We want a robot that helps teach in school classrooms. It talks, watches the class through one camera, and drives a path that the teacher sets over the school's wireless network. It needs a head that turns and nods, but no arms or screen. I expect to sell about 20 a year, mostly to computing schools, and parts plus outside work should stay under €3,000 a robot.

Desk aisles are 600 mm wide and it has to turn round in one, so keep it under 450 mm across. Keep it under 950 mm tall so seated pupils see past it, and under 25 kg so two people can lift it. It should reach 4 km/h, climb a 1:12 ramp and cross bevelled sills and cable covers 12 mm high. The head should turn at least 50° each way and nod at least 12° each way. One charge has to last three hours of lessons at about 30 W average. The schools have 24 V chargers, so the supply is 24 V. It should notice someone standing in its way.

Pupils will push it and poke it. A 20 N push at the top of the head may make it lean but not fall, and the neck must not catch a child's finger. One press on a stop button has to end all movement, within 0.8 m from full speed on a level floor. It must not roll away on the ramp when stopped, switched off or flat. School technicians have hex keys and little else, so they must be able to change batteries and fuse with the robot standing.

---

**What the classroom asks**

I plan for 20 kg, or 196 N. A 1:12 ramp then pulls with 196 × 0.083 = 16 N. A 20 N push at 0.865 m is the overturning case. At 20 robots a year, no large mould tool repays itself.

**Decisions**

1. **Two driven wheels midway, a castor before and behind.** With the driven axle 130 mm behind the centre, a 450 mm body would sweep 2 × (130 + 225) = 710 mm, too much for a 600 mm aisle. With the axle at the centre, the robot turns within its own outline. The skirt is 400 mm across, and the speaker pods sweep about 410 mm.

2. **Both castors on one sprung ring.** Fixed castors would lift the driven wheels about 5 mm off the floor at the foot of the ramp. Separately sprung castors would let the robot rock whenever it brakes. So both hang under a 5 mm steel ring that slides on four posts and can only rise and fall.
   - Each spring is squeezed 43 mm at 0.49 N/mm, which gives 21 N. Four springs and the ring's weight put 105 N on the castors.
   - That leaves 91 N on the tyres, or 109 N if the robot comes out at 21.8 kg. The ramp needs friction of only 16/91 = 0.18.
   - Travel is 10 mm each way. A castor on a 12 mm sill uses 12 × 153/260 = 7 mm.

3. **Motors beside the axles.** Each gear motor with brake and encoder is 136 mm long. Two in line need 272 mm plus bearings between the wheels, which pushes the body towards its width limit. Beside the axles, with a 1:1 toothed belt, they fit a 228 mm track.
   - 200 rpm on 125 mm wheels gives 4.7 km/h.
   - The ramp asks 16 × 0.0625/2 = 0.5 N m a wheel. The drive gives 1.4 N m.
   - The 12 mm axle runs in two 6001 bearings, so the gearbox carries no wheel load.

4. **Brakes that close without power.** Braking through the drive electronics fails with a flat battery. A 0.05 N m spring brake behind the 19:1 gearbox holds 0.95 N m at the wheel. Both together pull 2 × 0.95/0.0625 = 30 N, which stops 20 kg from 1.3 m/s in about 0.57 m.

5. **Skids against toppling.** Six nylon skids stand 15 mm above the floor on a 176 mm radius. They clear the sills and catch a leaning robot. Over the front pair, 196 N × 0.152 m gives 30 N m, or about 34 N at the top of the head, less what the lean takes off. Sideways, the springs hold 105 N on the castors, so the far tyre lifts at 91 × 0.114 = 10 N m, or 12 N. After 5° of lean the ring meets its stop and the whole weight resists. With the centre of mass about 0.21 m high, that is 196 × (0.114 − 0.019) = 19 N m, or 22 N.

6. **Lead batteries at the bottom.** Two 12 V, 6.4 Ah blocks in series hold 154 Wh against the 90 Wh needed. Lithium would be lighter, but lead costs less and its 3.9 kg sits low.

7. **A metal spine under thin shells.** Shells that carry load would have to be thick and exact. Instead a 320 mm length of 40 × 40 aluminium profile stands on a steel bridge over the batteries and carries everything above. Slot nuts let the electronics be fitted without welding or a frame jig.

8. **Formed ABS for large skins, sintered nylon for small ones.** Injection tools lose at this volume, and hand lamination costs hours on every robot. Skirt and torso are vacuum-formed with 2.8 mm walls. The skirt halves are identical, and both torso halves come off one plug. The torso deck falls 1.4° from the seam so that it releases. Screw slots and larger holes at the shoulders take up forming scatter.

9. **A hollow neck on its own bearings.** With the head on the servo's shaft, a 20 N push would bend that shaft with about 4 N m. A 25 mm shaft in two 6805 bearings, 45 mm between centres, turns this into about 93 N on the lower bearing and 113 N on the upper. The long housing also lifts the chin above the deck, to spare a finger. Its 18 mm bore takes the head's cables. A servo turns it through 40:80 gears, ±60°, with screw-head stops 5° further out.

10. **A nod carried on both sides.** One side runs in a bronze bush and the other on a shoulder screw, so the servo gives torque only. A 1 kg head with its centre 30 mm off the axis would ask 0.3 N m. The drive gives 0.65 N m over ±15°.

11. **A ball in the neck opening.** A plain neck would open and close a gap with each nod. The collar is a ball of 79 mm radius about the tilt axis, and the chin runs round it at 1.2 mm.

**Making twenty a year**

- Laser-cut steel or aluminium, bent where needed: chassis, castor ring, brackets, bridge, deck, shoulder, neck and head plates.
- Turned: axles, hubs, sleeves, posts, neck housing and shaft, tilt hub and bush. Bearing seats that must align are bored in one chucking.
- Milled: bearing blocks, with one bore for both bearings. Hobbed: pan gear and pinion. Sawn: column. Coiled: castor springs.
- Sintered PA12: pods, crown, chin, waist ring, face carrier, skids, ribs, lugs and frames.
- Vacuum-formed: skirt, torso and the black acrylic visor.
- Bought: motors, belts, wheels, castors, ball bushes, servos, batteries, computer, camera, speakers, range sensor, switches and fasteners.

**Cables and the stop circuit**

- A 10 A fuse sits in the link between the batteries.
- The stop button opens the relay that feeds wheels and servos, and cuts the brakes' supply so that they close. The computer keeps running.
- One loom climbs the column. The head's leads pass through the neck shaft and are tied at the shoulder plate and again on the yoke, so the twist spreads over the length between.
- The range sensor looks out through an 18 mm hole in the belly.

**Order of assembly**

1. Fit skids, axles, wheels and motors to the chassis, then tension the belts from below.
2. Lower the castor ring with its posts. Tighten the posts while they stand in their bushes, then fit springs and washers.
3. Fit deck, bridge with column, drive board and wheel guard. Slide in the batteries.
4. Add waist ring, shoulder plate and the neck with its yoke and chin.
5. Fit electronics, rear panel and face carrier, lay the looms and close the head.
6. Fit ribs and the torso front with its pods. Plug in speakers, range sensor and batteries, then fit torso rear and the skirt halves.

For service, four screws free the front skirt half and expose fuse and terminals. Two more free the battery stop, and the batteries slide forward.

**Check against the brief**

- Width and turning: met, 400 mm wide, about 410 mm swept. The wider track may add to both, but has to keep them under 450 mm.
- Height: met, 865 of 950 mm.
- Mass: met on the 20 kg plan, and still at 21.8 kg. A wider chassis, ring and skirt would take part of the 3.2 kg left. Weigh the first robot.
- Speed: met, 4.7 km/h against 4.
- Ramp, driving and holding: met, 1.4 and 0.95 N m against 0.5.
- Stop within 0.8 m: to be tested. 0.57 m, or 0.62 m at 21.8 kg, leaves out the motors' rotors and the brakes' closing time, which together may add 0.18 m at most.
- One press ends all movement: the circuit cuts all four drives. To be tested on the first robot, with the head nodded: if its 0.3 N m turns the dead servo, it needs a balance spring.
- 12 mm bevelled sills: met for clearance, with 15 mm under the skids; grip on the bevel is to be tested. With the driven wheels on the sill the ring reaches its 10 mm stop, and the robot tips about 1° onto one castor. Square edges stop it at about 7 mm from rest.
- Three hours at 30 W on 24 V: met with healthy batteries, which at 1.25 A give about 85% of their rated 154 Wh, or 130 against 90. The charge socket is wired for 28.8 V at 1.5 A; the buyer has to say whether the schools' chargers suit that, lead batteries and the plug.
- Head: met, ±60° and ±15° against 50° and 12°.
- 20 N push: missed until the track is wider. Forward, a castor can lift from about 13 N; sideways, a tyre lifts from about 12 N. The ring's stops and the skids then have to catch the robot, and the margin sideways is thin. The track must grow, within the 450 mm limit, until a sudden 20 N push can't topple the robot either; how far has to be worked out, and chassis, ring and skirt may have to widen with it. Track doesn't help forward: whether the skids catch a sudden push there must be calculated too, and they may have to move outward. The wider track isn't in the model that follows yet, and holds up its release.
- Fingers: not shown yet. At least 28 mm stays between chin and deck in a nod. Pushed by hand to its stop, 2° beyond the nod, the chin comes 2 mm lower still, and scatter in the formed deck can take 1 mm more. That leaves 28 − 2 − 1 = 25 mm, just what ISO 13854 asks, with nothing for scatter in chin and neck. So the neck housing must grow a few millimetres before release. A neck 16 mm shorter would leave 12 mm in a nod, enough for a small child's finger of 8.6 mm, but an older pupil's could be pressed there. The price is slightly more leverage for a push at the head.
- Someone in the way: sensor fitted. The response is software, to be tested.
- Talking, watching and the teacher's path: speakers, one camera and a computer with wireless LAN are fitted. Their software isn't part of this design and is still needed.
- Service with hex keys, standing: met.
- €3,000: not costed; parts and outside work must be priced before release. Formed shells, shared plugs, flat sheet parts, lead batteries and stock drives serve it.

design.py (build123d, millimetres) builds the pieces and their assembly, and ends with product, the parts list, where each made piece names the folder of its shop programs. Its other words: bodies: what moves as one, the first standing still; joins: how the copies of a body hold; joints: a tree, each at 0 in the pose drawn; flexible: thin and springy; stops: copies that meet at the end of a range; couples: gears, screws, belts and cables; rolls: how it runs on the floor; springs: their two ends; order: each copy with the way it comes from, and how far; show: about six seconds of the product at work; along: threaded on before the wire is fixed; yearly: how many are made in a year; spec: the ratings, loads, sizes and flows of such a product; drives: what moves each axis; harnesses: wires and cables with their ends, holds and runs, cut to length. Part 1 of 4:

FILE: design.py
"""Eva, a wheeled teaching robot: two driven wheels under a flared skirt, speaker pods, and a head that pans and tilts."""
import math
from functools import cache

from build123d import *


# The robot faces -y; its own left is +x.

# ---- Skin
WALL, SEAM, BOND = 2.8, 0.5, 0.1
SKIRT_Z, SKIRT_TOP, WAIST_R = 20, 262, 76
RIM_CENTRE, RIM_R, RIM_ARC = (181, 52), 16, (5, 39)
FLARE = [(170, 88), (144, 119), (120, 152), (101, 188), (85, 225)]  # radius, height
TORSO_Z, TORSO_A, TORSO_B, TORSO_FOOT_A = 282, 179, 162, 85
BELLY = [(98, 312), (130, 362), (150, 420), (162, 480), (170, 550)]  # half width, height
WAIST_LEAN = 9  # of skirt and torso where they meet the waist ring
SHOULDER_Z, SHOULDER_R, CHEST_LEAN, DECK_SLOPE, DECK_TOP = 635, 17, 6, 5, 656
DECK_DRAFT = 1.4  # the flat deck falls a little from its seam
NECK_HOLE_D, WINDOW_START = 78, 40
SENSOR_Z, SENSOR_HOLE_D, SENSOR_D, SENSOR_L = 405, 18, 15, 20
VENT = [(79, 402), (92, 402), (122, 494), (94, 494)]  # x, z of the dark flank panel's corners
VENT_R, VENT_LIP, VENT_PROUD, VENT_SLOTS, SLOT_W = 4, 2, 1, 11, 3
HATCH_W, HATCH_H, HATCH_Z, HATCH_R, HATCH_LEDGE = 140, 124, 448, 12, 12
HATCH_SCREWS, HATCH_SLOTS, HATCH_SLOT_L, HATCH_SLOT_PITCH = (122, 106), 9, 80, 8
PANEL_W, PANEL_H, PANEL_Z, PANEL_R, PANEL_Y, PANEL_T = 112, 56, 576, 12, 136, 4
PANEL_GAP, PANEL_RIM, PANEL_THIN, PANEL_TOE = 1.2, 2.5, 2, 92
PANEL_PITCH, STOP_HOLE_D, SWITCH_HOLE_D, SOCKET_HOLE_D, PANEL_SCREW = 37, 22.3, 20.2, 12.2, (32, 123)
LAP_T, LAP_W, UPPER_LAP_Z, LOWER_LAP_Z = 2.5, 34, (140, 243), (34, 136)  # strips behind the skirt's seams
RIM_SCREW, RIM_BOSS = (183, 42), (10, 9)  # bearing and height of the screw beside each seam; diameter and depth of its boss
RIB_W, RIB_WEB, RIB_X, RIB_PEG, RIB_LEG_D, RIB_LEG_X, RIB_FOOT_X = 36, 4, 44, (5, 4), 12, 51, 77  # ribs behind the torso's seams
RIB_EDGE = [(72, 298), (72, 308), (112, 362), (132, 420), (146, 480), (152, 519), (152, 532), (146, 532), (150, 615), (136, 632)]  # x, z

POD_Z, POD_H, POD_TIP_X, POD_FRONT_Y, POD_WALL, POD_GAP = 560, 75, 54, -158, 2.5, 0.4
POD_PATH = [66, (11, 32), 6, (100, 40), (350, 18)]  # from the tip: flat, corner (radius, angle), flat, cheek, flank
POD_MID_Z = POD_Z + POD_H / 2
POD_EDGE_R = 1.5
POD_SCREWS = [(-39, 577), (-39, 618), (-25, POD_MID_Z)]  # bearing, height
GRILLE_T, GRILLE_H, GRILLE_MARGIN, GRILLE_WRAP = 0.6, 70, 5, 24
GRILLE_HOLE_D, GRILLE_PITCH, GRILLE_ROWS = 2, 3.4, 21
SPEAKER_X, SPEAKER_Y, SPEAKER_FLANGE_T, SPEAKER_PORT_D = 101, -151, 0.8, 40

HEAD_A, HEAD_B, CROWN_H, CHIN_H, HEAD_WALL, HEAD_LIP = 167, 109, 112, 77, 2, 4.4
HEAD_SPLIT_Z, VISOR_Y, DIP_R, DIP_TURN, HEAD_SEAM, REBATE, TONGUE_H = -17, -28, 96, 22, 0.3, 7, 3
EYE_X, EYE_Z, EYE_D, EYE_TUBE_D, LAMP_HOLE_D = 56, 39, 24, 27, 8
CAMERA_Z, CAMERA_RING_D, CAMERA_HOLE_D, CAMERA_BORE_D = 26, 19, 16, 13
PAN_POSE, TILT_POSE, PAN_RANGE, TILT_RANGE = -4, 10, 60, 15
TILT_Z, PIVOT_DROP = 743, 10
CHIN_ARC, CHIN_CONE_R, CHIN_CONE_Z, CHIN_SLOPE = 32, 116, -72, 10  # the chin's flat underside stays 28 above the deck in a nod
BALL_R, BALL_T, BALL_GAP, CHIN_LIP, CHIN_MOUTH = 79, 2, 1.2, (3, 6), (62.5, 68)  # the chin runs round a ball on the neck
BALL_RIM = [(0, -47), (16, -45), (80, -17)]  # y, z from the tilt axis
CROWN_SCREWS, CROWN_SCREW_Z = [(145, -12), (70, 82), (-70, 82), (-145, -12)], -21
HEAD_PLATE_Z, HEAD_PLATE, HEAD_PLATE_R, HEAD_POSTS, HEAD_WINDOW_Y = -40, (190, 72), 68, (170, 60), 27
CARRIER_Y, CARRIER_T, CARRIER_W, CARRIER_FOOT, CARRIER_SCREW = -64, 3, 56, 24, (20, -48)
CAMERA_Y, CAMERA_W, CAMERA_PITCH, MIC_D, MIC_H, MIC_X, MIC_Z = -82, 32, 28, 9.7, 4.5, 50, -45

# ---- Fasteners: clearance holes; head diameter, head height and key of ISO 4762 and ISO 7380
CLEAR = {2: 2.4, 3: 3.4, 4: 4.5, 5: 5.5, 6: 6.6, 8: 9}
CAP = {3: (5.5, 3, 2.5), 4: (7, 4, 3), 5: (8.5, 5, 4), 6: (10, 6, 5), 8: (13, 8, 6)}
BUTTON = {3: (5.7, 1.65, 2), 4: (7.6, 2.2, 2.5), 5: (9.5, 2.75, 3), 6: (10.5, 3.3, 4)}
LOCK_NUT = {3: (5.5, 2.4, 4), 5: (8, 4.7, 6.2), 6: (10, 5.2, 7)}  # ISO 10511: flats, height of the hexagon and in all
CLINCH = {3: (4.2, 6.3, 1.5), 5: (6.4, 8.7, 2)}  # self-clinching nuts: hole, body, height
THREAD_DEPTH = {3: 8, 4: 10, 5: 12}
INSERT_L, LEAD_IN, SLIDE_FIT, PRESS_FIT = {3: 4, 4: 6}, 0.5, 0.02, 0.05
SHELL_SET, SHELL_HOLE_D, BATTERY_SET = 3, 5, 2  # slots and holes that take up the scatter of formed shells and battery cases

# ---- Swivel castor
CASTOR_D = 50  # wheel diameter
CASTOR_W = 20  # tread width
CASTOR_H = 70  # total height, floor to plate top
CASTOR_PL = 60  # plate length
CASTOR_PW = 60  # plate width
CASTOR_PT = 2  # plate thickness
CASTOR_HX = 48  # bolt holes apart, along the plate's length
CASTOR_HY = 48  # bolt holes apart, along its width
CASTOR_HOLE = 6.2  # bolt hole
CASTOR_OFF = 23  # axle behind the swivel axis
CASTOR_HUB = 25  # hub length, between the fork's legs
CASTOR_AXLE = 6  # axle bolt
CASTOR_T = 2  # fork sheet thickness
CASTOR_RACE = 40  # diameter of the swivel bearing
CASTOR_RH = 8  # height of the swivel bearing

# ---- Stop button
STOP_D = 22  # threaded body in the hole
STOP_COLLAR = 29.5  # collar diameter
STOP_COLLAR_H = 11  # collar height
STOP_HEAD = 40  # mushroom head diameter
STOP_HEAD_H = 19  # head height
STOP_RISE = 39  # head's top above the panel
STOP_TRAVEL = 5  # travel to the latch
STOP_PANEL = 2  # panel thickness that it is drawn for
STOP_MAX_PANEL = 5  # thickest panel
STOP_NUT = 29  # fixing ring diameter
STOP_NUT_H = 6  # fixing ring height
STOP_DEEP = 47  # depth behind the panel's front
STOP_BLOCK_W = 10  # width of one contact block
STOP_BLOCK_L = 38  # length of the contact blocks
STOP_BLOCKS = 1  # contact blocks side by side
STOP_SCREW = 5.5  # head of a terminal screw, turned from behind

# ---- Loudspeaker
SPEAKER_W = 40  # frame's width, both ways
SPEAKER_DEEP = 18  # depth behind the flange
SPEAKER_CUT = 37  # cut-out
SPEAKER_PITCH = 33  # between the screw holes, both ways
SPEAKER_HOLE = 3.2  # screw hole
SPEAKER_TRAY = 8  # basket depth
SPEAKER_MAG = 30  # magnet diameter
SPEAKER_MAG_T = 6  # magnet thickness
SPEAKER_MAG_ID = 14  # magnet's hole
SPEAKER_PLATE = 2  # thickness of each steel plate at the magnet

# ---- Charge socket, GX12
SOCKET_RING = 2  # pins on the circle
SOCKET_PC = 5.4  # pins' circle
SOCKET_PIND = 1  # pin diameter
SOCKET_THREAD = 12  # thread, pitch 1 mm
SOCKET_FRONT = 9.5  # from the panel's back to the front end
SOCKET_FLANGE = 15  # flange diameter
SOCKET_FT = 2  # flange thickness
SOCKET_REAR = 12  # diameter behind the flange
SOCKET_BACK = 6.5  # from the panel's back to the insert's end
SOCKET_CUP = 3.5  # length of the solder cups
SOCKET_L = 19.5  # length overall
SOCKET_INSIDE = 9.6  # bore for the plug
SOCKET_NUT = 14  # nut across flats
SOCKET_NUTT = 2  # nut thickness

# ---- Pivot screw, ISO 7379
PIVOT_D = 8  # shoulder diameter, h8
PIVOT_L = 10  # shoulder length, +0.25 / 0
PIVOT_M = 6  # thread, major diameter
PIVOT_PITCH = 1  # thread pitch
PIVOT_B = 11  # thread length below the shoulder, neck included
PIVOT_NECK = 4.58  # neck diameter between thread and shoulder
PIVOT_NECKW = 2.6  # neck length, without thread
PIVOT_RELIEF = 2  # grinding relief under the head, where the shoulder doesn't guide
PIVOT_HEAD = 13  # head diameter
PIVOT_K = 5.5  # head height
PIVOT_HEX = 4  # hexagon socket, across flats
PIVOT_SOCKET = 3.3  # socket depth

# ---- Pivot bush
BUSH_BORE = 8  # shaft diameter
BUSH_OD = 10  # housing bore
BUSH_L = 7.5  # length in all, flange included
BUSH_FLANGE = 15  # flange diameter
BUSH_T = 1  # flange thickness
BUSH_CH = 0.8  # length of the lead-in outside

# ---- Chassis and drive
PLATE_T, SHEET_T, THIN_T = 5, 3, 2
CHASSIS_R, CHASSIS_Z = 193, 25
SKIRT_LUGS, SKIRT_LUG_W, UPPER_JAW, LOWER_JAW, JAW_PLAY, JAW_LEAD = 6, 30, (10, 14), (7, 4), 0.3, 1.5  # each jaw's reach over the chassis, and height
FLOOR_Z = CHASSIS_Z + PLATE_T
WHEEL_D, WHEEL_W, TRACK, TYRE_T, WHEEL_WEB, WHEEL_PCD, WHEEL_GAP = 125, 24, 228, 9, 5, 38, 5
WHEEL_DRAW = 10  # more room outboard, to draw a wheel off its hub
AXLE_Z, WHEEL_X = WHEEL_D / 2, TRACK / 2
AXLE_BEARING = (12, 17.1, 28, 8)  # 6001: bore, inner ring, outside, width
AXLE_D, AXLE_X, AXLE_COLLAR_D, AXLE_FLAT, CIRCLIP = 12, (42, 120), 16, 1, (11.5, 1.1)  # groove of DIN 471
BLOCK_X, BLOCK_W, BLOCK_H, BLOCK_LIP_D, BLOCK_SCREW, RETAINER_D, RETAINER_PCD = (69, 95), 48, 60, 24, (87, 17), 46, 37
BEARING_X = (BLOCK_X[1] - 3 * AXLE_BEARING[3], BLOCK_X[1] - AXLE_BEARING[3])
HUB_X, HUB_D, HUB_FLANGE_D, HUB_FLANGE_T, HUB_PILOT_D, HUB_SCREW_X = (100, 120.5), 27, 50, 6, 22, 104
MOTOR_X, MOTOR_Y, MOTOR_D, MOTOR_BOSS_D, MOTOR_PCD, MOTOR_SHAFT_D = 38, -50, 42, 25, 35, 8
MOTOR_L, MOTOR_SOCKET_ANGLE = (41, 67, 14, 14), 45  # gearbox, motor, brake, encoder; the socket points up and away from the axle
MOTOR_BRACKET_W, MOTOR_FOOT, MOTOR_FOOT_SCREW, BELT_TAKE_UP = 44, 30, (18, 12), 4
PULLEY_TEETH, PULLEY_D, PULLEY_FLANGE_D, PULLEY_HUB, PULLEY_L, BELT_W, BELT_T = 20, 30.7, 36, (23, 8), 22, 9, 1.7  # HTD 5M
CASTOR_Y, CASTOR_ROOM_D = 130, 102
# Both castors hang under one carriage that can only rise and fall, so the robot cannot pitch on its springs.
CARRIAGE_R, CARRIAGE_W, CARRIAGE_WINDOW_R, CARRIAGE_WINDOW = 165, 320, 147, (282, 190)
CARRIAGE_TOP = CASTOR_H + PLATE_T
GUIDE, GUIDE_D, GUIDE_TOP, GUIDE_WASHER = (66, 114), 10, 107, (25, 1.5)
TRAVEL = (-10, 10)  # foot and crest of a 1:12 ramp take 5.2 each way; a castor on a sill of 14 lifts the carriage by 8.2
BALL_BUSH, BALL_BUSH_GROOVES = (19, 55), (18, 1.3, 44)  # LM10LUU: outside, length; groove diameter, width and span
SLEEVE_D, SLEEVE_FLANGE, SLEEVE_LIP, SLEEVE_PCD = 25, (40, 8), (14, 2), 32
# Four springs of 21 N and 0.49 N/mm and the carriage's weight put 105 N on the castors, and leave 109 N on the tyres.
# No castor lifts under 11.2 N m (16 when the other one is swung outward); the drives' rated torque asks 9.5, the brakes 9 at most.
SPRING_D, SPRING_WIRE, SPRING_COILS, SPRING_FREE = 23, 1.4, 8, 75
SPRING_L = GUIDE_TOP - CARRIAGE_TOP
SKID_R, SKID_D, SKID_TIP_D, SKID_SEAT = 176, 34, 14, (10.5, 5)  # six skids with flanks of 45 degrees catch the robot when it is pushed
SKID_Z = 15  # above the floor: they clear a door sill of 14

# ---- Batteries and frame
DECK_Z, DECK_REACH, DECK_ARM_W, POST = FLOOR_Z + BLOCK_H, 96, 110, (46, 87)
BATTERY, BATTERY_X, BATTERY_Z, TERMINAL, TERMINAL_H = (151, 51, 94), 25.8, DECK_Z + PLATE_T, (63, 12), 7
BATTERY_STOP_H, BRIDGE_W, BRIDGE_X, PAD, PAD_X, PAD_SQUEEZE = 36, 100, 52, (80, 24, 10), 20, 2
GUARD_X, GUARD_W, GUARD_H = 98, 76, 42
FUSE_HOLDER, FUSE_CAP, FUSE_TAB, FUSE_SCREW_X, FUSE_LEAD_Y = (30, 22, 12), 18, (12, 10, 2), -22, 4.5
COLUMN_Z = BATTERY_Z + BATTERY[2] + PAD[2] + SHEET_T
COLUMN_W, COLUMN_L, COLUMN_THREAD = 40, 320, 20
COLUMN_SLOT = [(20, 4.1), (15.7, 4.1), (15.7, 10), (13, 10), (7.8, 4.8)]  # half of a slot 8
COLUMN_TOP = COLUMN_Z + COLUMN_L
GUSSET_L, GUSSET_T, GUSSET_HOLE = 28, 4, 18
WAIST_SPIGOT, WAIST_CORE, WAIST_WEB, WAIST_SLEEVE_T, WAIST_SLEEVE_TOP, WAIST_SCREW_BEARING = 16, 128, 5, 4, 320, 16
WAIST_WINDOW, WAIST_CLAMP_Z = (56, 28), 310
SHOULDER_TOP = COLUMN_TOP + PLATE_T
SHOULDER_BEAM, SHOULDER_PAD, SHOULDER_TONGUE, SHOULDER_WINDOW = (298, 44), (124, 104), (88, 134), (40, 64, 55)
LUG_SCREW, LUG_X, LUG_H, LUG_T = (128, 12), (121, 150), 26, 10
RACK_W, RACK_H, RACK_Z, RACK_SCREWS = 200, 120, 455, (405, 482)
STANDOFF_H, STANDOFF_HOLE_D, PCB_T, PCB_HOLE_D = 8, 4.2, 1.6, 3.2
DRIVE_BOARD, DRIVE_BOARD_HOLES, DRIVE_BOARD_Z = (104, 76), (86, 56), 146
BODY_BOARD, BODY_BOARD_HOLES, BODY_BOARD_X = (84, 108), (74, 98), 55
FACE_BOARD, FACE_BOARD_HOLES, FACE_BOARD_Y = (130, 24), (72, 14), -54
COMPUTER, COMPUTER_HOLES, COMPUTER_X, SINK_H, FAN_W, FAN_T, FAN_PITCH = (72, 100), (64, 92), -55, 14, 40, 10, 32  # Pico-ITX
MOUNT_W, MOUNT_H = 13, 4

# ---- Neck
NECK_POST, NECK_POST_L = (50, 40), 80
NECK_Z = SHOULDER_TOP + NECK_POST_L
NECK_PLATE_W, NECK_PLATE_Y = 120, (-80, 50)
PAN_BEARING = (25, 28.8, 37, 7)  # 6805
PAN_SPACER_L, HOUSING_D, HOUSING_PILOT_D, HOUSING_LIP, HOUSING_PCD = 38, 64, 42, (33, 3), 53
PAN_STACK = 2 * PAN_BEARING[3] + PAN_SPACER_L
SHAFT_BORE_D, SHAFT_SHOULDER, SHAFT_FLANGE, SHAFT_FLAT = 18, (29, 8), (HOUSING_D, 7), 0.8
SHAFT_TOP = NECK_Z + PAN_STACK + SHAFT_SHOULDER[1] + SHAFT_FLANGE[1]
MODULE, GEAR_TEETH, PINION_TEETH, GEAR_W, BACKLASH, GEAR_HUB = 1, 80, 40, 8, 0.12, (42, 10)
PINION_Y = -MODULE * (GEAR_TEETH + PINION_TEETH) / 2
PAN_STOP_ANGLE = 80  # two screw heads on the housing stop one under the flange, 5 degrees beyond the range
SERVO_CASE, SERVO_AXIS, SERVO_Z, SERVO_EARS, SERVO_HOLES = (40.4, 20), 10.1, (-26.7, 10), (54.5, 2.5), (49.5, 10)  # standard servo case
HORN_D, HORN_PCD, HORN_TOP, HORN_T = 20, 14, 16.5, 4
PAN_SERVO_Z = NECK_Z + SHEET_T + SERVO_EARS[1]
GEAR_Z = PAN_SERVO_Z - HORN_TOP - GEAR_W
COLLAR_D, COLLAR_T, COLLAR_Z, COLLAR_SCREWS = 74, 3, -30, [(0, 24), (0, -24)]
YOKE_X, YOKE_W, YOKE_TOE, YOKE_SCREWS, YOKE_TALL, YOKE_WAY_D = 28, 34, 21.5, (32, 24), 42, 22
TILT_SERVO_X = YOKE_X - SHEET_T - SERVO_EARS[1]
PIVOT_FLOAT = 0.2  # the two bushes carry and locate the head; the servo only turns it
HORN_X, PIVOT_X = TILT_SERVO_X + HORN_TOP, -YOKE_X - BUSH_T - PIVOT_FLOAT
TILT_SPACER, TILT_PLATE, TILT_JOURNAL_D, TILT_PLAY = (6, 15), (60, 32), 20, 0.08
TILT_BUSH_D, TILT_BUSH_FLANGE, TILT_BUSH_L, TILT_CUP, TILT_HUB_BORE_D = 23, (25, 2.8), 4, (24, 1.5, 4), 6
TILT_PLATE_X = YOKE_X + TILT_SPACER[1]
TILT_HUB_X = TILT_PLATE_X + SHEET_T + TILT_BUSH_FLANGE[1] + PIVOT_FLOAT
BRACKET_W, BRACKET_FOOT, BRACKET_SCREW, BRACKET_SET = 30, 26, (20, 9), 1

CUT, KEEP = Mode.SUBTRACT, Mode.INTERSECT


# ---- Features that many pieces share
def rod(d, z0, z1, mode=Mode.ADD):
    with Locations((0, 0, (z0 + z1) / 2)):
        return Cylinder(d / 2, abs(z1 - z0), mode=mode)


def slab(w, h, z0, z1, mode=Mode.ADD):
    with Locations((0, 0, (z0 + z1) / 2)):
        return Box(w, h, abs(z1 - z0), mode=mode)


def zone(x=(-400, 400), y=(-400, 400), z=(-400, 900)):
    """A box between limits, to take a part of a skin."""
    return Solid.make_box(x[1] - x[0], y[1] - y[0], z[1] - z[0], Plane((x[0], y[0], z[0])))


def facing(at, way):
    return Plane(at, z_dir=way).location


def corners(x, y):
    return [(x, y), (-x, y), (-x, -y), (x, -y)]


def ring_of(pcd, count, start=0):
    return [Rot(0, 0, start + 360 * k / count) * Pos(pcd / 2, 0) for k in range(count)]


def insert_hole(size):
    """For a heat-set insert whose face lies at the current place."""
    rod(size + 1, -INSERT_L[size] - 1.5, 1, CUT)


def stepped(steps, inward):
    """The radius and height of each corner of (diameter, from, to) steps, with a lead-in at both ends."""
    points = [(d / 2, z) for d, z0, z1 in steps for z in (z0, z1)]
    (r0, z0), (r1, z1) = points[0], points[-1]
    return [(r0 - inward, z0), (r0, z0 + abs(inward)), *points[1:-1], (r1, z1 - abs(inward)), (r1 - inward, z1)]


def half_section(outside, inside=None, edge=LEAD_IN):
    """The section of a turned piece, to revolve about Z."""
    bore = stepped(inside, -edge) if inside else [(0, outside[0][1]), (0, outside[-1][2])]
    with BuildSketch(Plane.XZ) as section:
        Polygon(*stepped(outside, edge), *bore[::-1], align=None)
    return section.sketch


def folded(plane, t, *line):
    """The section of a sheet with square bends of inside radius t; the sheet lies to the left of the line."""
    line = [Vector(p) for p in line]
    left = [(b - a).normalized().rotate(Axis.Z, 90) * t for a, b in zip(line, line[1:])]
    other = [line[0] + left[0], *(p + a + b for p, a, b in zip(line[1:], left, left[1:])), line[-1] + left[-1]]
    with BuildSketch(plane) as section:
        Polygon(*line, *other[::-1], align=None)
        for p, q, a, b in zip(line[1:], other[1:], left, left[1:]):
            for corner, radius in zip((p, q) if a.cross(b).Z > 0 else (q, p), (2 * t, t)):
                fillet(section.vertices().sort_by_distance(corner)[0], radius)
    return section.sketch


def gear_outline(teeth):
    """Involute teeth of 20 degrees, one of them on +x."""
    pitch, angle = MODULE * teeth / 2, math.radians(20)
    base, root, tip = pitch * math.cos(angle), pitch - 1.25 * MODULE, pitch + MODULE

    def flank(k, side, r):
        roll = math.acos(min(base / r, 1))
        half = (math.pi * MODULE / 2 - BACKLASH) / (2 * pitch) + math.tan(angle) - angle - math.tan(roll) + roll
        return Vector(r, 0).rotate(Axis.Z, 360 * k / teeth + side * math.degrees(half))

    with BuildSketch() as outline:
        with BuildLine():
            add([edge for k in range(teeth) for edge in (
                Edge.make_three_point_arc(*(flank(k, -1, r) for r in (root, pitch, tip))),
                Edge.make_line(flank(k, -1, tip), flank(k, 1, tip)),
                Edge.make_three_point_arc(*(flank(k, 1, r) for r in (tip, pitch, root))),
                Edge.make_line(flank(k, 1, root), flank(k + 1, -1, root)))])
        make_face()
    return outline.sketch


# ---- The skin: three solids, each also drawn further in for walls and for what lies against them
def inset_curve(curve, inset, count=14):
    return [curve @ (k / count) + (curve % (k / count)).rotate(Axis.Z, 90) * inset for k in range(count + 1)]


def run_to(point, way, z):
    return point + way * ((z - point.Y) / way.Y)


@cache
def skirt_body(inset=0, past=0):
    neck = Vector(0, 1).rotate(Axis.Z, WAIST_LEAN)
    with BuildPart() as body:
        with BuildSketch(Plane.XZ):
            with BuildLine():
                skin = CenterArc(RIM_CENTRE, RIM_R, *RIM_ARC, mode=Mode.PRIVATE)
                rim = CenterArc(RIM_CENTRE, RIM_R - inset, *RIM_ARC)
                guide = Spline(skin @ 1, *FLARE, Vector(WAIST_R, SKIRT_TOP) - neck * WALL, tangents=(rim % 1, neck), mode=Mode.PRIVATE)
                flare = Spline(inset_curve(guide, inset), tangents=(rim % 1, neck))
                top, foot = run_to(flare @ 1, neck, SKIRT_TOP + past), run_to(rim @ 0, rim % 0, SKIRT_Z - past)
                Polyline(flare @ 1, top, (0, top.Y), (0, foot.Y), foot, rim @ 0)
            make_face()
        revolve(axis=Axis.Z)
    return body.part


@cache
def torso_body(inset=0, past=0):
    rise = Vector(0, 1).rotate(Axis.Z, -WAIST_LEAN)
    centre, sweep = (TORSO_A - SHOULDER_R, SHOULDER_Z), (-CHEST_LEAN, CHEST_LEAN + 90 - DECK_SLOPE)
    with BuildPart() as body:
        with BuildSketch(Plane.XZ.rotated((0, 0, 35))):
            with BuildLine():
                skin = CenterArc(centre, SHOULDER_R, *sweep, mode=Mode.PRIVATE)
                shoulder = CenterArc(centre, SHOULDER_R - inset, *sweep)
                guide = Spline(Vector(TORSO_FOOT_A, TORSO_Z) + rise * WALL, *BELLY, skin @ 0, tangents=(rise, shoulder % 0), mode=Mode.PRIVATE)
                belly = Spline(inset_curve(guide, inset), tangents=(rise, shoulder % 0))
                deck, foot = shoulder @ 1 + shoulder % 1 * (centre[0] - NECK_HOLE_D / 3), run_to(belly @ 0, rise, TORSO_Z - past)
                Polyline(shoulder @ 1, deck, (0, deck.Y), (0, foot.Y), foot, belly @ 0)
            make_face()
        revolve(axis=Axis.Z)
        scale(by=(1, (TORSO_B - inset) / (TORSO_A - inset), 1))
    return body.part


def under_deck(inset=0):
    """All below the deck, which falls to front and rear for draft."""
    ridge, eaves = DECK_TOP - inset, DECK_TOP - inset - 200 * math.tan(math.radians(DECK_DRAFT))
    with BuildPart() as below:
        with BuildSketch(Plane.YZ):
            Polygon((-200, 0), (200, 0), (200, eaves), (0, ridge), (-200, eaves), align=None)
        extrude(amount=200, both=True)
    return below.part


@cache
def head_body(inset=0):
    with BuildPart() as body:
        with BuildSketch(Plane.XZ):
            with BuildLine():
                dome = EllipticalCenterArc((0, 0), HEAD_A - inset, CROWN_H - inset, start_angle=0, arc_size=90)
                bowl = EllipticalCenterArc((0, 0), HEAD_A - inset, CHIN_H - inset, start_angle=-CHIN_ARC, arc_size=CHIN_ARC)
                cone = PolarLine((0, CHIN_CONE_Z + inset), CHIN_CONE_R, CHIN_SLOPE, length_mode=LengthMode.HORIZONTAL)
                Spline(cone @ 1, bowl @ 0, tangents=(cone % 1, bowl % 0))
                Line(dome @ 1, cone @ 0)
            make_face()
        revolve(axis=Axis.Z)
        scale(by=(1, (HEAD_B - inset) / (HEAD_A - inset), 1))
    return body.part


def seat(body, start, way):
    """Where a line from inside leaves a skin, with z square to the skin and outward."""
    point, normal = max(body.find_intersection_points(Axis(start, way)), key=lambda hit: hit[0].dot(Vector(way)))
    return facing(point, normal)


def seat_at(body, bearing, z):
    return seat(body, (0, 0, z), Vector(1, 0).rotate(Axis.Z, bearing))


def rear_window(w, h, r, z, grow=0, start=WINDOW_START):
    with BuildPart() as prism:
        with BuildSketch(Plane.XZ.offset(-start)):
            with Locations((0, z)):
                RectangleRounded(w + 2 * grow, h + 2 * grow, max(r + grow, 3))
        extrude(amount=-TORSO_B)
    return prism.part


def vent_outline(grow=0):
    with BuildSketch(Plane.XZ.offset(WINDOW_START)) as outline:
        Polygon(*VENT, align=None)
        fillet(outline.vertices(), VENT_R)
        if grow:
            offset(amount=grow)
    return outline.sketch


def pod_line(inset=0, margin=0, wrap=None):
    """The pod's outline from above, from its tip round to the flank, or only as far as the grille wraps."""
    front, corner, flat, cheek, flank = POD_PATH
    with BuildLine() as line:
        run = Line((POD_TIP_X + margin, POD_FRONT_Y + inset), (POD_TIP_X + front, POD_FRONT_Y + inset))
        run = JernArc(run @ 1, run % 1, corner[0] - inset, corner[1])
        run = Line(run @ 1, run @ 1 + run % 1 * flat)
        run = JernArc(run @ 1, run % 1, cheek[0] - inset, wrap or cheek[1])
        if not wrap:
            JernArc(run @ 1, run % 1, flank[0] - inset, flank[1])
    return line.line


def pod_block(inset, margin, height):
    line = pod_line(inset, margin)
    tip, *_, tail = (Vector(v) for v in line.vertices().sort_by(Axis.X))
    with BuildPart() as block:
        with BuildSketch(Plane.XY.offset(POD_MID_Z)):
            with BuildLine():
                add(line)
                Polyline(tail, (tip.X, tail.Y), tip)
            make_face()
        extrude(amount=height / 2, both=True)
    return block.part


def grille_section(outer, inner, grow=0):
    """A band along the grille between two depths under the pod's face."""
    lines = [pod_line(depth, GRILLE_MARGIN - grow, GRILLE_WRAP + math.degrees(grow / POD_PATH[3][0])) for depth in (outer, inner)]
    with BuildSketch() as band:
        with BuildLine():
            add(lines)
            for end in (0, -1):
                Line(*(Vector(line.vertices().sort_by(Axis.X)[end]) for line in lines))
        make_face()
    return band.sketch


def grille_holes(length):
    """Staggered holes over the grille: distance along it, height."""
    count = int((length - GRILLE_HOLE_D) / GRILLE_PITCH - 0.5)
    first = (length - (count - 0.5) * GRILLE_PITCH) / 2
    return [(first + (k + row % 2 / 2) * GRILLE_PITCH, (row - (GRILLE_ROWS - 1) / 2) * GRILLE_PITCH * math.sin(math.radians(60)))
            for row in range(GRILLE_ROWS) for k in range(count)]


# ---- Places
HOME, HALF_TURN, FLIP = Location(), Rot(0, 0, 180), Rot(180, 0, 0)
SIDES = [HOME, HALF_TURN]  # the right drive is the left one turned about the centre line
ALONG_X = Plane((0, 0, 0), x_dir=(0, 0, 1), z_dir=(1, 0, 0)).location
REARWARD = Plane((0, 0, 0), x_dir=(-1, 0, 0), z_dir=(0, 1, 0)).location
FORWARD = Plane.XZ.location
AXLES = [side * Pos(0, 0, AXLE_Z) * ALONG_X for side in SIDES]
MOTORS = [side * Pos(MOTOR_X, MOTOR_Y, AXLE_Z) * ALONG_X for side in SIDES]
BATTERIES = [Pos(x, 0, BATTERY_Z) * Rot(0, 0, -90) for x in (-BATTERY_X, BATTERY_X)]  # terminals to the front
BATTERY_TABS = [at * Pos(TERMINAL[0], pole * TERMINAL[1], BATTERY[2] + TERMINAL_H) for at in BATTERIES for pole in (-1, 1)]
CASTORS = [Pos(0, y, CASTOR_H) * Rot(0, 0, -90) for y in (-CASTOR_Y, CASTOR_Y)]
GUIDES = [Pos(x, y) for x, y in corners(*GUIDE)]
SLEEVE_HOLES = ring_of(SLEEVE_PCD, 4, 45)
SKIDS = ring_of(2 * SKID_R, 6, 180)
FUSE_AT = Pos(-15, -36, COLUMN_Z)
FUSE_TAP = FUSE_AT * Pos(FUSE_SCREW_X, 0, -BATTERY_Z)
GUSSETS = [side * Pos(COLUMN_W / 2, 0, z) * turn for z, turn in ((COLUMN_Z, HOME), (COLUMN_TOP, FLIP)) for side in SIDES]
SLOT_NUTS = [*(side * Pos(COLUMN_W / 2, 0, z) * ALONG_X for z in (COLUMN_Z + GUSSET_HOLE, WAIST_CLAMP_Z, COLUMN_TOP - GUSSET_HOLE) for side in SIDES),
             *(Rot(0, 0, 90) * Pos(COLUMN_W / 2, 0, z) * ALONG_X for z in RACK_SCREWS)]
SKIRT_LUG_PLACES = ring_of(0, SKIRT_LUGS, 210)
WAIST_BEARINGS = [-WAIST_SCREW_BEARING, 180 + WAIST_SCREW_BEARING, 180 - WAIST_SCREW_BEARING, WAIST_SCREW_BEARING]
SKIRT_SEATS = [seat_at(skirt_body(), bearing, SKIRT_TOP - WAIST_SPIGOT / 2) for bearing in WAIST_BEARINGS]
RIM_SEATS = [side * seat_at(skirt_body(), *RIM_SCREW) for side in SIDES]
TORSO_SEATS = [seat_at(torso_body(), bearing, TORSO_Z + WAIST_SPIGOT / 2) for bearing in WAIST_BEARINGS]
POD_SEATS = [seat_at(torso_body(), 90 + side * (bearing - 90), z) for side in (1, -1) for bearing, z in POD_SCREWS]
LUG_HOLES = [side * Pos(LUG_SCREW[0], y) for side in SIDES for y in (LUG_SCREW[1], -LUG_SCREW[1])]
LUG_SEATS = [side * seat(torso_body(), (0, y, SHOULDER_TOP + LUG_H - LUG_T), (1, 0, 0)) for side in SIDES for y in (LUG_SCREW[1], -LUG_SCREW[1])]
FRONT_LUG_SEATS, REAR_LUG_SEATS = LUG_SEATS[1:3], LUG_SEATS[::3]
HATCH_SEATS = [seat(torso_body(), (x / 2, 0, HATCH_Z + z / 2), (0, 1, 0)) for x, z in corners(*HATCH_SCREWS)]
SENSOR_SEAT = seat_at(torso_body(), -90, SENSOR_Z)
SPEAKERS = [Pos(x, SPEAKER_Y, POD_MID_Z) * FORWARD for x in (SPEAKER_X, -SPEAKER_X)]
SWITCH_AT, STOP_AT, SOCKET_AT = (Pos(k * PANEL_PITCH, PANEL_Y, PANEL_Z) * REARWARD for k in (-1, 0, 1))
CONTACTS_AT, CONNECTOR_AT = STOP_AT * Rot(0, 0, 90), SOCKET_AT * Pos(0, 0, -PANEL_THIN)
DRIVE_BOARD_AT = Pos(BRIDGE_X + STANDOFF_H, 0, DRIVE_BOARD_Z) * Rot(0, 0, -90) * REARWARD
BODY_BOARD_AT, COMPUTER_AT = (Pos(x, COLUMN_W / 2 + STANDOFF_H, RACK_Z) * REARWARD for x in (BODY_BOARD_X, COMPUTER_X))
BOARD_HOLES = [at * Pos(x / 2, y / 2)
               for at, holes in ((DRIVE_BOARD_AT, DRIVE_BOARD_HOLES), (BODY_BOARD_AT, BODY_BOARD_HOLES), (COMPUTER_AT, COMPUTER_HOLES))
               for x, y in corners(*holes)]
SERVO_EAR_HOLES = [Pos(x / 2 - SERVO_AXIS, y / 2) for x, y in corners(*SERVO_HOLES)]
PAN_SERVO_AT = Pos(0, PINION_Y, PAN_SERVO_Z) * FLIP
PINION_AT = Pos(0, PINION_Y, GEAR_Z) * Rot(0, 0, 180 / PINION_TEETH - PAN_POSE * GEAR_TEETH / PINION_TEETH)
PAN = Rot(0, 0, PAN_POSE)
PAN_DOG = Pos(HOUSING_PCD / 2, 0, PAN_STACK + SHAFT_SHOULDER[1]) * FLIP
PAN_STOPS = [Rot(0, 0, side * PAN_STOP_ANGLE) * Pos(HOUSING_PCD / 2, 0, PAN_STACK + HOUSING_LIP[1]) for side in (1, -1)]
HOUSING_TAPS = [at * Pos(0, 0, SHEET_T) * FLIP for at in ring_of(HOUSING_PCD, 4, 45)]
TILT_SERVO_AT = Pos(TILT_SERVO_X, 0, TILT_Z) * ALONG_X * HALF_TURN
HEAD = PAN * Pos(0, 0, TILT_Z) * Rot(-TILT_POSE, 0, 0) * Pos(0, 0, PIVOT_DROP)
PIVOT = Pos(0, 0, -PIVOT_DROP) * ALONG_X
TILT_HORN_HOLES = ring_of(HORN_PCD, 4, -90)[:3]
EYE_SEATS = [seat(head_body(), (x, 0, EYE_Z), (0, -1, 0)) for x in (EYE_X, -EYE_X)]
CAMERA_SEAT, MIC_SEAT = (seat(head_body(), (x, 0, z), (0, -1, 0)) for x, z in ((0, CAMERA_Z), (MIC_X, MIC_Z)))
CAMERA_AT, FACE_BOARD_AT = Pos(0, CAMERA_Y, CAMERA_Z) * FORWARD, Pos(0, FACE_BOARD_Y, EYE_Z) * FORWARD
HEAD_FLOOR_Z = HEAD_PLATE_Z + SHEET_T
BRACKET_HOLES = [(x, y) for x in (TILT_HUB_X + BRACKET_SCREW[0], PIVOT_X - BRACKET_SCREW[0]) for y in (BRACKET_SCREW[1], -BRACKET_SCREW[1])]
CARRIER_HOLES = [CARRIER_SCREW, (-CARRIER_SCREW[0], CARRIER_SCREW[1])]
MOTOR_FOOT_HOLES = [side * Pos(MOTOR_FOOT_SCREW[0], MOTOR_Y + y) for side in SIDES for y in (MOTOR_FOOT_SCREW[1], -MOTOR_FOOT_SCREW[1])]

# ---- Turned pieces: outside and bore as steps of (diameter, from, to)
AXLE_STEPS = [(AXLE_D - SLIDE_FIT, AXLE_X[0], BLOCK_X[1]), (AXLE_COLLAR_D, BLOCK_X[1], HUB_X[0]), (AXLE_D - SLIDE_FIT, HUB_X[0], AXLE_X[1])], None
HUB_STEPS = [(HUB_D, HUB_X[0], WHEEL_X - HUB_FLANGE_T), (HUB_FLANGE_D, WHEEL_X - HUB_FLANGE_T, WHEEL_X),
             (HUB_PILOT_D - 0.1, WHEEL_X, HUB_X[1])], [(AXLE_D, *HUB_X)]
AXLE_SPACER_STEPS = [(AXLE_BEARING[2] - 0.1, 0, AXLE_BEARING[3])], [(BLOCK_LIP_D, 0, AXLE_BEARING[3])]
GUIDE_STEPS = [(GUIDE_D, FLOOR_Z, GUIDE_TOP)], None
SLEEVE_Z, SLEEVE_FLANGE_Z = FLOOR_Z - TRAVEL[0], CASTOR_H - SLEEVE_FLANGE[1]
BALL_BUSH_Z = SLEEVE_Z + SLEEVE_LIP[1]
SLEEVE_STEPS = ([(SLEEVE_D, SLEEVE_Z, SLEEVE_FLANGE_Z), (SLEEVE_FLANGE[0], SLEEVE_FLANGE_Z, CASTOR_H)],
                [(SLEEVE_LIP[0], SLEEVE_Z, BALL_BUSH_Z), (BALL_BUSH[0] + SLIDE_FIT, BALL_BUSH_Z, CASTOR_H)])
TILT_CUP_X = (HORN_X - TILT_CUP[1], HORN_X - TILT_CUP[1] + TILT_CUP[2])
TILT_HUB_STEPS = ([(TILT_CUP[0], *TILT_CUP_X), (TILT_JOURNAL_D - TILT_PLAY, TILT_CUP_X[1], TILT_HUB_X)],
                  [(HORN_D + TILT_PLAY, TILT_CUP_X[0], HORN_X), (TILT_HUB_BORE_D, HORN_X, TILT_HUB_X)])
TILT_BUSH_STEPS = ([(TILT_BUSH_D + PRESS_FIT, -TILT_BUSH_L, 0), (TILT_BUSH_FLANGE[0], 0, TILT_BUSH_FLANGE[1])],
                   [(TILT_JOURNAL_D, -TILT_BUSH_L, TILT_BUSH_FLANGE[1])])
HOUSING_STEPS = ([(HOUSING_PILOT_D - 0.3, LEAD_IN, SHEET_T), (HOUSING_D, SHEET_T, PAN_STACK + HOUSING_LIP[1])],
                 [(PAN_BEARING[2], LEAD_IN, PAN_STACK), (HOUSING_LIP[0], PAN_STACK, PAN_STACK + HOUSING_LIP[1])])
PAN_SPACER_STEPS = [(PAN_BEARING[2] - 0.1, 0, PAN_SPACER_L)], [(HOUSING_LIP[0], 0, PAN_SPACER_L)]
SHAFT_Z = GEAR_Z - GEAR_HUB[1]
SHAFT_STEPS = ([(PAN_BEARING[0] - SLIDE_FIT, SHAFT_Z - NECK_Z, PAN_STACK), (SHAFT_SHOULDER[0], PAN_STACK, PAN_STACK + SHAFT_SHOULDER[1]),
                (SHAFT_FLANGE[0], PAN_STACK + SHAFT_SHOULDER[1], SHAFT_TOP - NECK_Z)],
               [(SHAFT_BORE_D, SHAFT_Z - NECK_Z, SHAFT_TOP - NECK_Z)])
GEAR_STEPS = ([(GEAR_HUB[0], -GEAR_HUB[1], 0), (MODULE * (GEAR_TEETH + 2), 0, GEAR_W), (SHAFT_SHOULDER[0], GEAR_W, NECK_Z - GEAR_Z)],
              [(PAN_BEARING[0], -GEAR_HUB[1], NECK_Z - GEAR_Z)])
PINION_STEPS = [(MODULE * (PINION_TEETH + 2), 0, GEAR_W)], [(6, 0, GEAR_W)]
CAMERA_RING_STEPS = [(CAMERA_HOLE_D - 0.1, -HEAD_WALL - 0.5, 0), (CAMERA_RING_D, 0, 1.2)], [(CAMERA_BORE_D, -HEAD_WALL - 0.5, 1.2)]
FINE_EDGE = 0.3


# ---- Shells
def make_skirt():
    """One half; front and rear are alike. With its two waist screws and the two beside the seams out, it slides off the standing robot."""
    with BuildPart() as skirt:
        add(skirt_body() & zone(y=(-400, -SEAM / 2)))
        add(skirt_body(WALL, 1), mode=CUT)
        with Locations(SKIRT_SEATS[:2] + RIM_SEATS[:1]):
            rod(CLEAR[4], -2 * WALL, WALL, CUT)
    return skirt.part


def make_skirt_lug():
    """A fork, bonded to the skirt, that slides onto the chassis' rim."""
    upper, lower, root, under = CHASSIS_R - UPPER_JAW[0], CHASSIS_R - LOWER_JAW[0], CHASSIS_R + JAW_PLAY, CHASSIS_Z - JAW_PLAY
    top, foot, back = FLOOR_Z + UPPER_JAW[1], CHASSIS_Z - LOWER_JAW[1], CHASSIS_R + UPPER_JAW[0]
    with BuildPart() as lug:
        with BuildSketch(Plane.YZ):
            Polygon((back, foot), (back, top), (upper, top), (upper, FLOOR_Z + JAW_LEAD), (upper + JAW_LEAD, FLOOR_Z), (root, FLOOR_Z),
                    (root, under), (lower + JAW_LEAD, under), (lower, under - JAW_LEAD), (lower, foot), align=None)
        revolve(axis=Axis.Z)
        add(zone((0, 400), (-SKIRT_LUG_W / 2, SKIRT_LUG_W / 2)), mode=KEEP)
        add(skirt_body(WALL + BOND).rotate(Axis.Z, 90), mode=KEEP)
    return lug.part


def skirt_lap(z):
    """Bonded behind one half's edge, it backs the other; each seam has one from either half, so that the edges lock flush."""
    with BuildPart() as lap:
        add(skirt_body(WALL + BOND) & zone((-400, 0), (-LAP_W / 2, LAP_W / 2), z))
        add(skirt_body(WALL + BOND + LAP_T), mode=CUT)
    return lap.part


def make_upper_lap():
    return skirt_lap(UPPER_LAP_Z)


def make_lower_lap():
    """Its boss takes a screw through the other half, which closes the skirt round the chassis."""
    with BuildPart() as lap:
        add(zone((-400, 0), (-LAP_W / 2, LAP_W / 2), LOWER_LAP_Z))
        add(skirt_body(WALL + BOND + LAP_T), mode=CUT)
        with Locations(RIM_SEATS[0] * Pos(0, 0, -WALL - BOND)):
            rod(RIM_BOSS[0], -RIM_BOSS[1], -1)
            insert_hole(4)
        add(skirt_body(WALL + BOND), mode=KEEP)
    return lap.part


def make_waist_ring():
    """Joins the round skirt to the oval torso, and holds both to the column."""
    low, high = SKIRT_TOP + SEAM / 2, TORSO_Z - SEAM / 2
    with BuildPart() as ring:
        for z, a, b in ((low, WAIST_R + BOND, WAIST_R), (high, TORSO_FOOT_A, TORSO_FOOT_A * TORSO_B / TORSO_A)):
            with BuildSketch(Plane.XY.offset(z)):
                Ellipse(a, b)
        loft(ruled=True)
        for body, seats, z in ((skirt_body, SKIRT_SEATS, (SKIRT_TOP - WAIST_SPIGOT, low)), (torso_body, TORSO_SEATS, (high, TORSO_Z + WAIST_SPIGOT))):
            with BuildPart():  # a spigot inside each shell
                add(body(WALL + BOND, 2))
                with Locations([at * Pos(0, 0, -WALL - BOND) for at in seats]):
                    insert_hole(4)
                add(zone(z=z), mode=KEEP)
        rod(WAIST_CORE, 0, high - 2 * WAIST_WEB, CUT)
        rod(WAIST_CORE, high - WAIST_WEB, WAIST_SLEEVE_TOP, CUT)
        sleeve = COLUMN_W + 2 * WAIST_SLEEVE_T
        slab(sleeve, sleeve, high - WAIST_WEB, WAIST_SLEEVE_TOP)
        slab(COLUMN_W + 0.2, COLUMN_W + 0.4, low, WAIST_SLEEVE_TOP, CUT)
        with BuildSketch(Plane.XY.offset(low)):  # ways for the loom and for cooling air
            with GridLocations(0, sleeve + WAIST_WINDOW[1] + 2, 1, 2):
                RectangleRounded(*WAIST_WINDOW, 8)
        extrude(amount=high - low, mode=CUT)
        with Locations(Pos(0, 0, WAIST_CLAMP_Z) * ALONG_X):
            rod(CLEAR[5], -sleeve, sleeve, CUT)
        with Locations((0, 0, TORSO_Z + WAIST_SPIGOT)), GridLocations(2 * RIB_FOOT_X, 0, 2, 1):  # for the ribs' pegs
            rod(CLEAR[RIB_PEG[0]], -RIB_PEG[1] - 1, 0, CUT)
    return ring.part


def torso_half(y):
    with BuildPart() as half:
        add(torso_body() & (under_deck() & zone(y=y)))
        add(torso_body(WALL, 1) & under_deck(WALL), mode=CUT)
        rod(NECK_HOLE_D, SHOULDER_Z, TILT_Z, CUT)
    return half.part


def make_torso_front():
    with BuildPart() as front:
        add(torso_half((-400, -SEAM / 2)))
        with BuildPart(mode=CUT):
            extrude(vent_outline(), TORSO_B)
            mirror(about=Plane.YZ)
        with Locations(SPEAKERS):
            rod(SPEAKER_PORT_D, -60, 10, CUT)
        with Locations(SENSOR_SEAT):
            rod(SENSOR_HOLE_D, -2 * WALL, WALL, CUT)
        with Locations(TORSO_SEATS[:2] + [at * Rot(0, 0, 90) for at in POD_SEATS]):
            rod(CLEAR[4], -2 * WALL, WALL, CUT)
        with Locations(FRONT_LUG_SEATS):
            rod(SHELL_HOLE_D, -2 * WALL, WALL, CUT)
    return front.part


def make_torso_rear():
    with BuildPart() as rear:
        add(torso_half((SEAM / 2, 400)))
        add(rear_window(HATCH_W, HATCH_H, HATCH_R, HATCH_Z), mode=CUT)
        add(rear_window(PANEL_W, PANEL_H, PANEL_R, PANEL_Z), mode=CUT)
        with Locations(TORSO_SEATS[2:]):
            rod(CLEAR[4], -2 * WALL, WALL, CUT)
        with Locations(REAR_LUG_SEATS):
            rod(SHELL_HOLE_D, -2 * WALL, WALL, CUT)
    return rear.part


def make_shoulder_rib():
    """Backs the torso's seam from waist to neck, takes the screws of both shells, and carries the deck on the frame."""
    skin, foot_z, leg_z = WALL + BOND, TORSO_Z + WAIST_SPIGOT + SEAM, NECK_Z + SHEET_T
    with BuildPart() as rib:
        add(zone((RIB_X, TORSO_A), (-RIB_W / 2, RIB_W / 2), (foot_z, DECK_TOP)))
        add(torso_body(skin + LAP_T) & under_deck(skin + LAP_T), mode=CUT)
        with BuildSketch(Plane.XZ):  # web
            Polygon((TORSO_A, RIB_EDGE[0][1]), (TORSO_A, DECK_TOP), (RIB_LEG_X, DECK_TOP), (RIB_LEG_X, RIB_EDGE[-1][1]), *RIB_EDGE[::-1], align=None)
        extrude(amount=RIB_WEB / 2, both=True)
        with BuildSketch(Plane.XZ), Locations((0, SHOULDER_TOP)):  # lug on the shoulder plate
            Polygon((LUG_X[0], 0), (TORSO_A, 0), (TORSO_A, LUG_H), (LUG_X[1], LUG_H), (LUG_X[0], LUG_T), align=None)
        extrude(amount=RIB_W / 2, both=True)
        with Locations((RIB_LEG_X, 0)):
            rod(RIB_LEG_D, leg_z, DECK_TOP)
        with Locations((RIB_FOOT_X, 0)):
            rod(RIB_LEG_D, foot_z, foot_z + LUG_T / 2)
        add(torso_body(skin) & (under_deck(skin) & zone(z=(foot_z, 900))), mode=KEEP)
        with Locations((RIB_LEG_X, 0, leg_z), (RIB_FOOT_X, 0, foot_z)):
            rod(RIB_PEG[0], -RIB_PEG[1], 0)
        with Locations([at * Pos(0, 0, -skin) for at in LUG_SEATS[:2]] + [at * Pos(0, 0, SHOULDER_TOP) * FLIP for at in LUG_HOLES[:2]]):
            insert_hole(4)
    return rib.part


def other_hand(piece):
    with BuildPart() as other:
        mirror(piece, Plane.YZ)
    return other.part


def make_hatch():
    with BuildPart() as hatch:
        add(torso_body() & rear_window(HATCH_W, HATCH_H, HATCH_R, HATCH_Z, -SEAM))
        add(torso_body(WALL + BOND), mode=CUT)
        with BuildSketch(Plane.XZ):  # air inlet
            with Locations((0, HATCH_Z)), GridLocations(0, HATCH_SLOT_PITCH, 1, HATCH_SLOTS):
                SlotOverall(HATCH_SLOT_L, SLOT_W)
        extrude(amount=-TORSO_A, mode=CUT)
        with Locations(HATCH_SEATS):
            rod(CLEAR[4], -2 * WALL, WALL, CUT)
    return hatch.part


def make_hatch_frame():
    with BuildPart() as frame:
        add(rear_window(HATCH_W, HATCH_H, HATCH_R, HATCH_Z, HATCH_LEDGE))
        add(rear_window(HATCH_W, HATCH_H, 3 * HATCH_R, HATCH_Z, -HATCH_LEDGE), mode=CUT)
        add(torso_body(2 * WALL), mode=CUT)
        with Locations(HATCH_SEATS):
            rod(10, -4 * WALL, -WALL - 1)
        add(torso_body(WALL + BOND), mode=KEEP)
        with Locations([at * Pos(0, 0, -WALL - BOND) for at in HATCH_SEATS]):
            insert_hole(4)
    return frame.part

def make_rear_panel():
    """A sunk panel for stop button, main switch and charge socket; its long toe takes a blow on the button into the shoulder plate."""
    with BuildPart() as panel:
        add(torso_body(-VENT_PROUD) & rear_window(PANEL_W, PANEL_H, PANEL_R, PANEL_Z, -PANEL_GAP, PANEL_Y - PANEL_T))
        add(rear_window(PANEL_W, PANEL_H, PANEL_R, PANEL_Z, -PANEL_GAP - PANEL_RIM, PANEL_Y), mode=CUT)
        back, top = PANEL_Y - PANEL_T, PANEL_Z - PANEL_H / 2 + PANEL_RIM
        with BuildSketch(Plane.YZ):
            Polygon((PANEL_TOE, SHOULDER_TOP), (PANEL_Y, SHOULDER_TOP), (PANEL_Y, top), (back, top + 10), (back - 6, SHOULDER_TOP + LUG_T),
                    (PANEL_TOE, SHOULDER_TOP + LUG_T), align=None)
        extrude(amount=SHOULDER_TONGUE[0] / 2, both=True)
        for at, d in ((SWITCH_AT, SWITCH_HOLE_D), (STOP_AT, STOP_HOLE_D), (SOCKET_AT, SOCKET_HOLE_D)):
            with Locations(at):
                rod(d, -2 * PANEL_T, 1, CUT)
                if at is not STOP_AT:  # switch and socket grip a thinner wall
                    rod(d + 5, -2 * PANEL_T, -PANEL_THIN, CUT)
        with Locations([Pos(x, y, SHOULDER_TOP) * FLIP for x, y in corners(*PANEL_SCREW)[:2]]):
            insert_hole(4)
    return panel.part


@cache
def make_left_vent():
    low, high = (Vector(VENT[0]) + Vector(VENT[1])) / 2, (Vector(VENT[2]) + Vector(VENT[3])) / 2
    narrow, wide = VENT[1][0] - VENT[0][0], VENT[2][0] - VENT[3][0]
    with BuildPart() as vent:
        extrude(vent_outline(VENT_LIP), TORSO_B)
        add(torso_body(-VENT_PROUD - BOND), mode=KEEP)
        add(torso_body(WALL), mode=CUT)
        with BuildPart(mode=CUT):  # leaves the lip that lies on the shell
            extrude(vent_outline(2 * VENT_LIP) - vent_outline(-0.2), TORSO_B)
            add(torso_body(-BOND), mode=KEEP)
        with BuildSketch(Plane.XZ):
            for share in ((k + 1) / (VENT_SLOTS + 1) for k in range(VENT_SLOTS)):
                with Locations(low + (high - low) * share):
                    SlotOverall(narrow + (wide - narrow) * share - 2 * VENT_LIP - 1, SLOT_W)
        extrude(amount=TORSO_A, mode=CUT)
    return vent.part


def make_right_vent():
    return other_hand(make_left_vent())


def make_sensor_holder():
    with BuildPart() as holder:
        rod(SENSOR_HOLE_D - 0.2, -WALL - 1, 0)
        rod(SENSOR_HOLE_D + 4, -4 * WALL, -WALL - 0.6)
        Hole(SENSOR_D / 2 + BOND)
    return holder.part


@cache
def make_left_pod():
    with BuildPart() as pod:
        add(pod_block(0, 0, POD_H))
        fillet(pod.edges().filter_by(lambda edge: edge.center().Y < pod.part.bounding_box().max.Y - 1), POD_EDGE_R)
        with BuildPart(mode=CUT):  # the room behind the grille, less the baffle and the screw bosses
            add(pod_block(POD_WALL, 3 * GRILLE_MARGIN, POD_H - 2 * POD_WALL) & zone(y=(-400, 0)))
            with Locations(SPEAKERS[0] * Pos(-SPEAKER_W / 2, 0)):
                slab(2 * SPEAKER_W + 2 * POD_WALL, POD_H, -WALL - 1, 10, CUT)
            with Locations(SPEAKERS[0]), GridLocations(SPEAKER_PITCH, SPEAKER_PITCH, 2, 2):
                rod(7, -9.5, 0, CUT)
            with Locations(POD_SEATS[:3]):
                rod(10, -1, 50, CUT)
        add(torso_body(-POD_GAP), mode=CUT)
        with Locations(POD_SEATS[:3]):
            rod(9, 0, 2)
        with Locations([at * FLIP for at in POD_SEATS[:3]]):
            insert_hole(4)
        extrude(Pos(0, 0, POD_MID_Z) * grille_section(-1, GRILLE_T + POD_GAP, POD_GAP), GRILLE_H / 2 + POD_GAP, both=True, mode=CUT)
        with Locations(SPEAKERS[0]):
            slab(SPEAKER_W + 1, SPEAKER_W + 1, 0, 10, CUT)
            rod(SPEAKER_CUT, -10, 0, CUT)
            with GridLocations(SPEAKER_PITCH, SPEAKER_PITCH, 2, 2):
                rod(2.3, -10, 0, CUT)
    return pod.part


def make_right_pod():
    return other_hand(make_left_pod())


def make_grille():
    """Turned over, it serves the other pod."""
    middle = Wire(pod_line(POD_GAP + GRILLE_T / 2, GRILLE_MARGIN, GRILLE_WRAP).edges().sort_by(Axis.X))
    spots = [(along / middle.length, z) for along, z in grille_holes(middle.length)]
    with BuildPart() as grille:
        extrude(grille_section(POD_GAP, POD_GAP + GRILLE_T), GRILLE_H / 2, both=True)
        with Locations([facing(middle @ u + (0, 0, z), (middle % u).rotate(Axis.Z, -90)) for u, z in spots]):
            rod(GRILLE_HOLE_D, -2, 2, CUT)
    return grille.part


# ---- Head
def visor_dip(grow=0):
    """The three arcs, seen from above, in which the visor's upper edge dips."""
    with BuildLine(mode=Mode.PRIVATE):
        fall = JernArc((-2 * DIP_R * math.sin(math.radians(DIP_TURN)), VISOR_Y + grow), (1, 0), DIP_R + grow, -DIP_TURN)
        trough = JernArc(fall @ 1, fall % 1, DIP_R - grow, 2 * DIP_TURN)
        rise = JernArc(trough @ 1, trough % 1, DIP_R + grow, -DIP_TURN)
    return [arc.edge() for arc in (fall, trough, rise)]


def visor_zone(grow=0):
    """All that lies before the visor's upper edge."""
    y, dip = VISOR_Y + grow, visor_dip(grow)
    with BuildPart() as front:
        with BuildSketch(Plane.XY.offset(-2 * CHIN_H)):
            with BuildLine():
                add(dip)
                Polyline(dip[-1] @ 1, (200, y), (200, -200), (-200, -200), (-200, y), dip[0] @ 0)
            make_face()
        extrude(amount=400, dir=(0, 0, 1))
    return front.part


def make_visor():
    with BuildPart() as visor:
        add(head_body() & zone(z=(HEAD_SPLIT_Z, 200)))
        add(visor_zone(), mode=KEEP)
        add(head_body(HEAD_WALL), mode=CUT)
        with Locations(EYE_SEATS):  # the lamps shine through flush lenses
            rod(EYE_D, -3 * HEAD_WALL, 1, CUT)
        with Locations(CAMERA_SEAT):
            rod(CAMERA_HOLE_D, -3 * HEAD_WALL, 1, CUT)
    return visor.part


def make_crown():
    with BuildPart() as crown:
        add(zone((-190, 190), (-190, 190), (HEAD_SPLIT_Z, 200)))
        add(head_body(HEAD_LIP), mode=CUT)
        add(head_body(HEAD_WALL) & zone(y=(VISOR_Y + REBATE, 400)), mode=CUT)
        with Locations(CROWN_SCREWS):
            rod(9, HEAD_SPLIT_Z - HEAD_SEAM, CROWN_H)
        add(head_body(), mode=KEEP)
        add(visor_zone(HEAD_SEAM) - head_body(HEAD_WALL + BOND), mode=CUT)  # rebate for the visor
        add(visor_zone(-REBATE), mode=CUT)
        with Locations([Pos(x, y, HEAD_SPLIT_Z - HEAD_SEAM) * FLIP for x, y in CROWN_SCREWS]):
            insert_hole(3)
    return crown.part
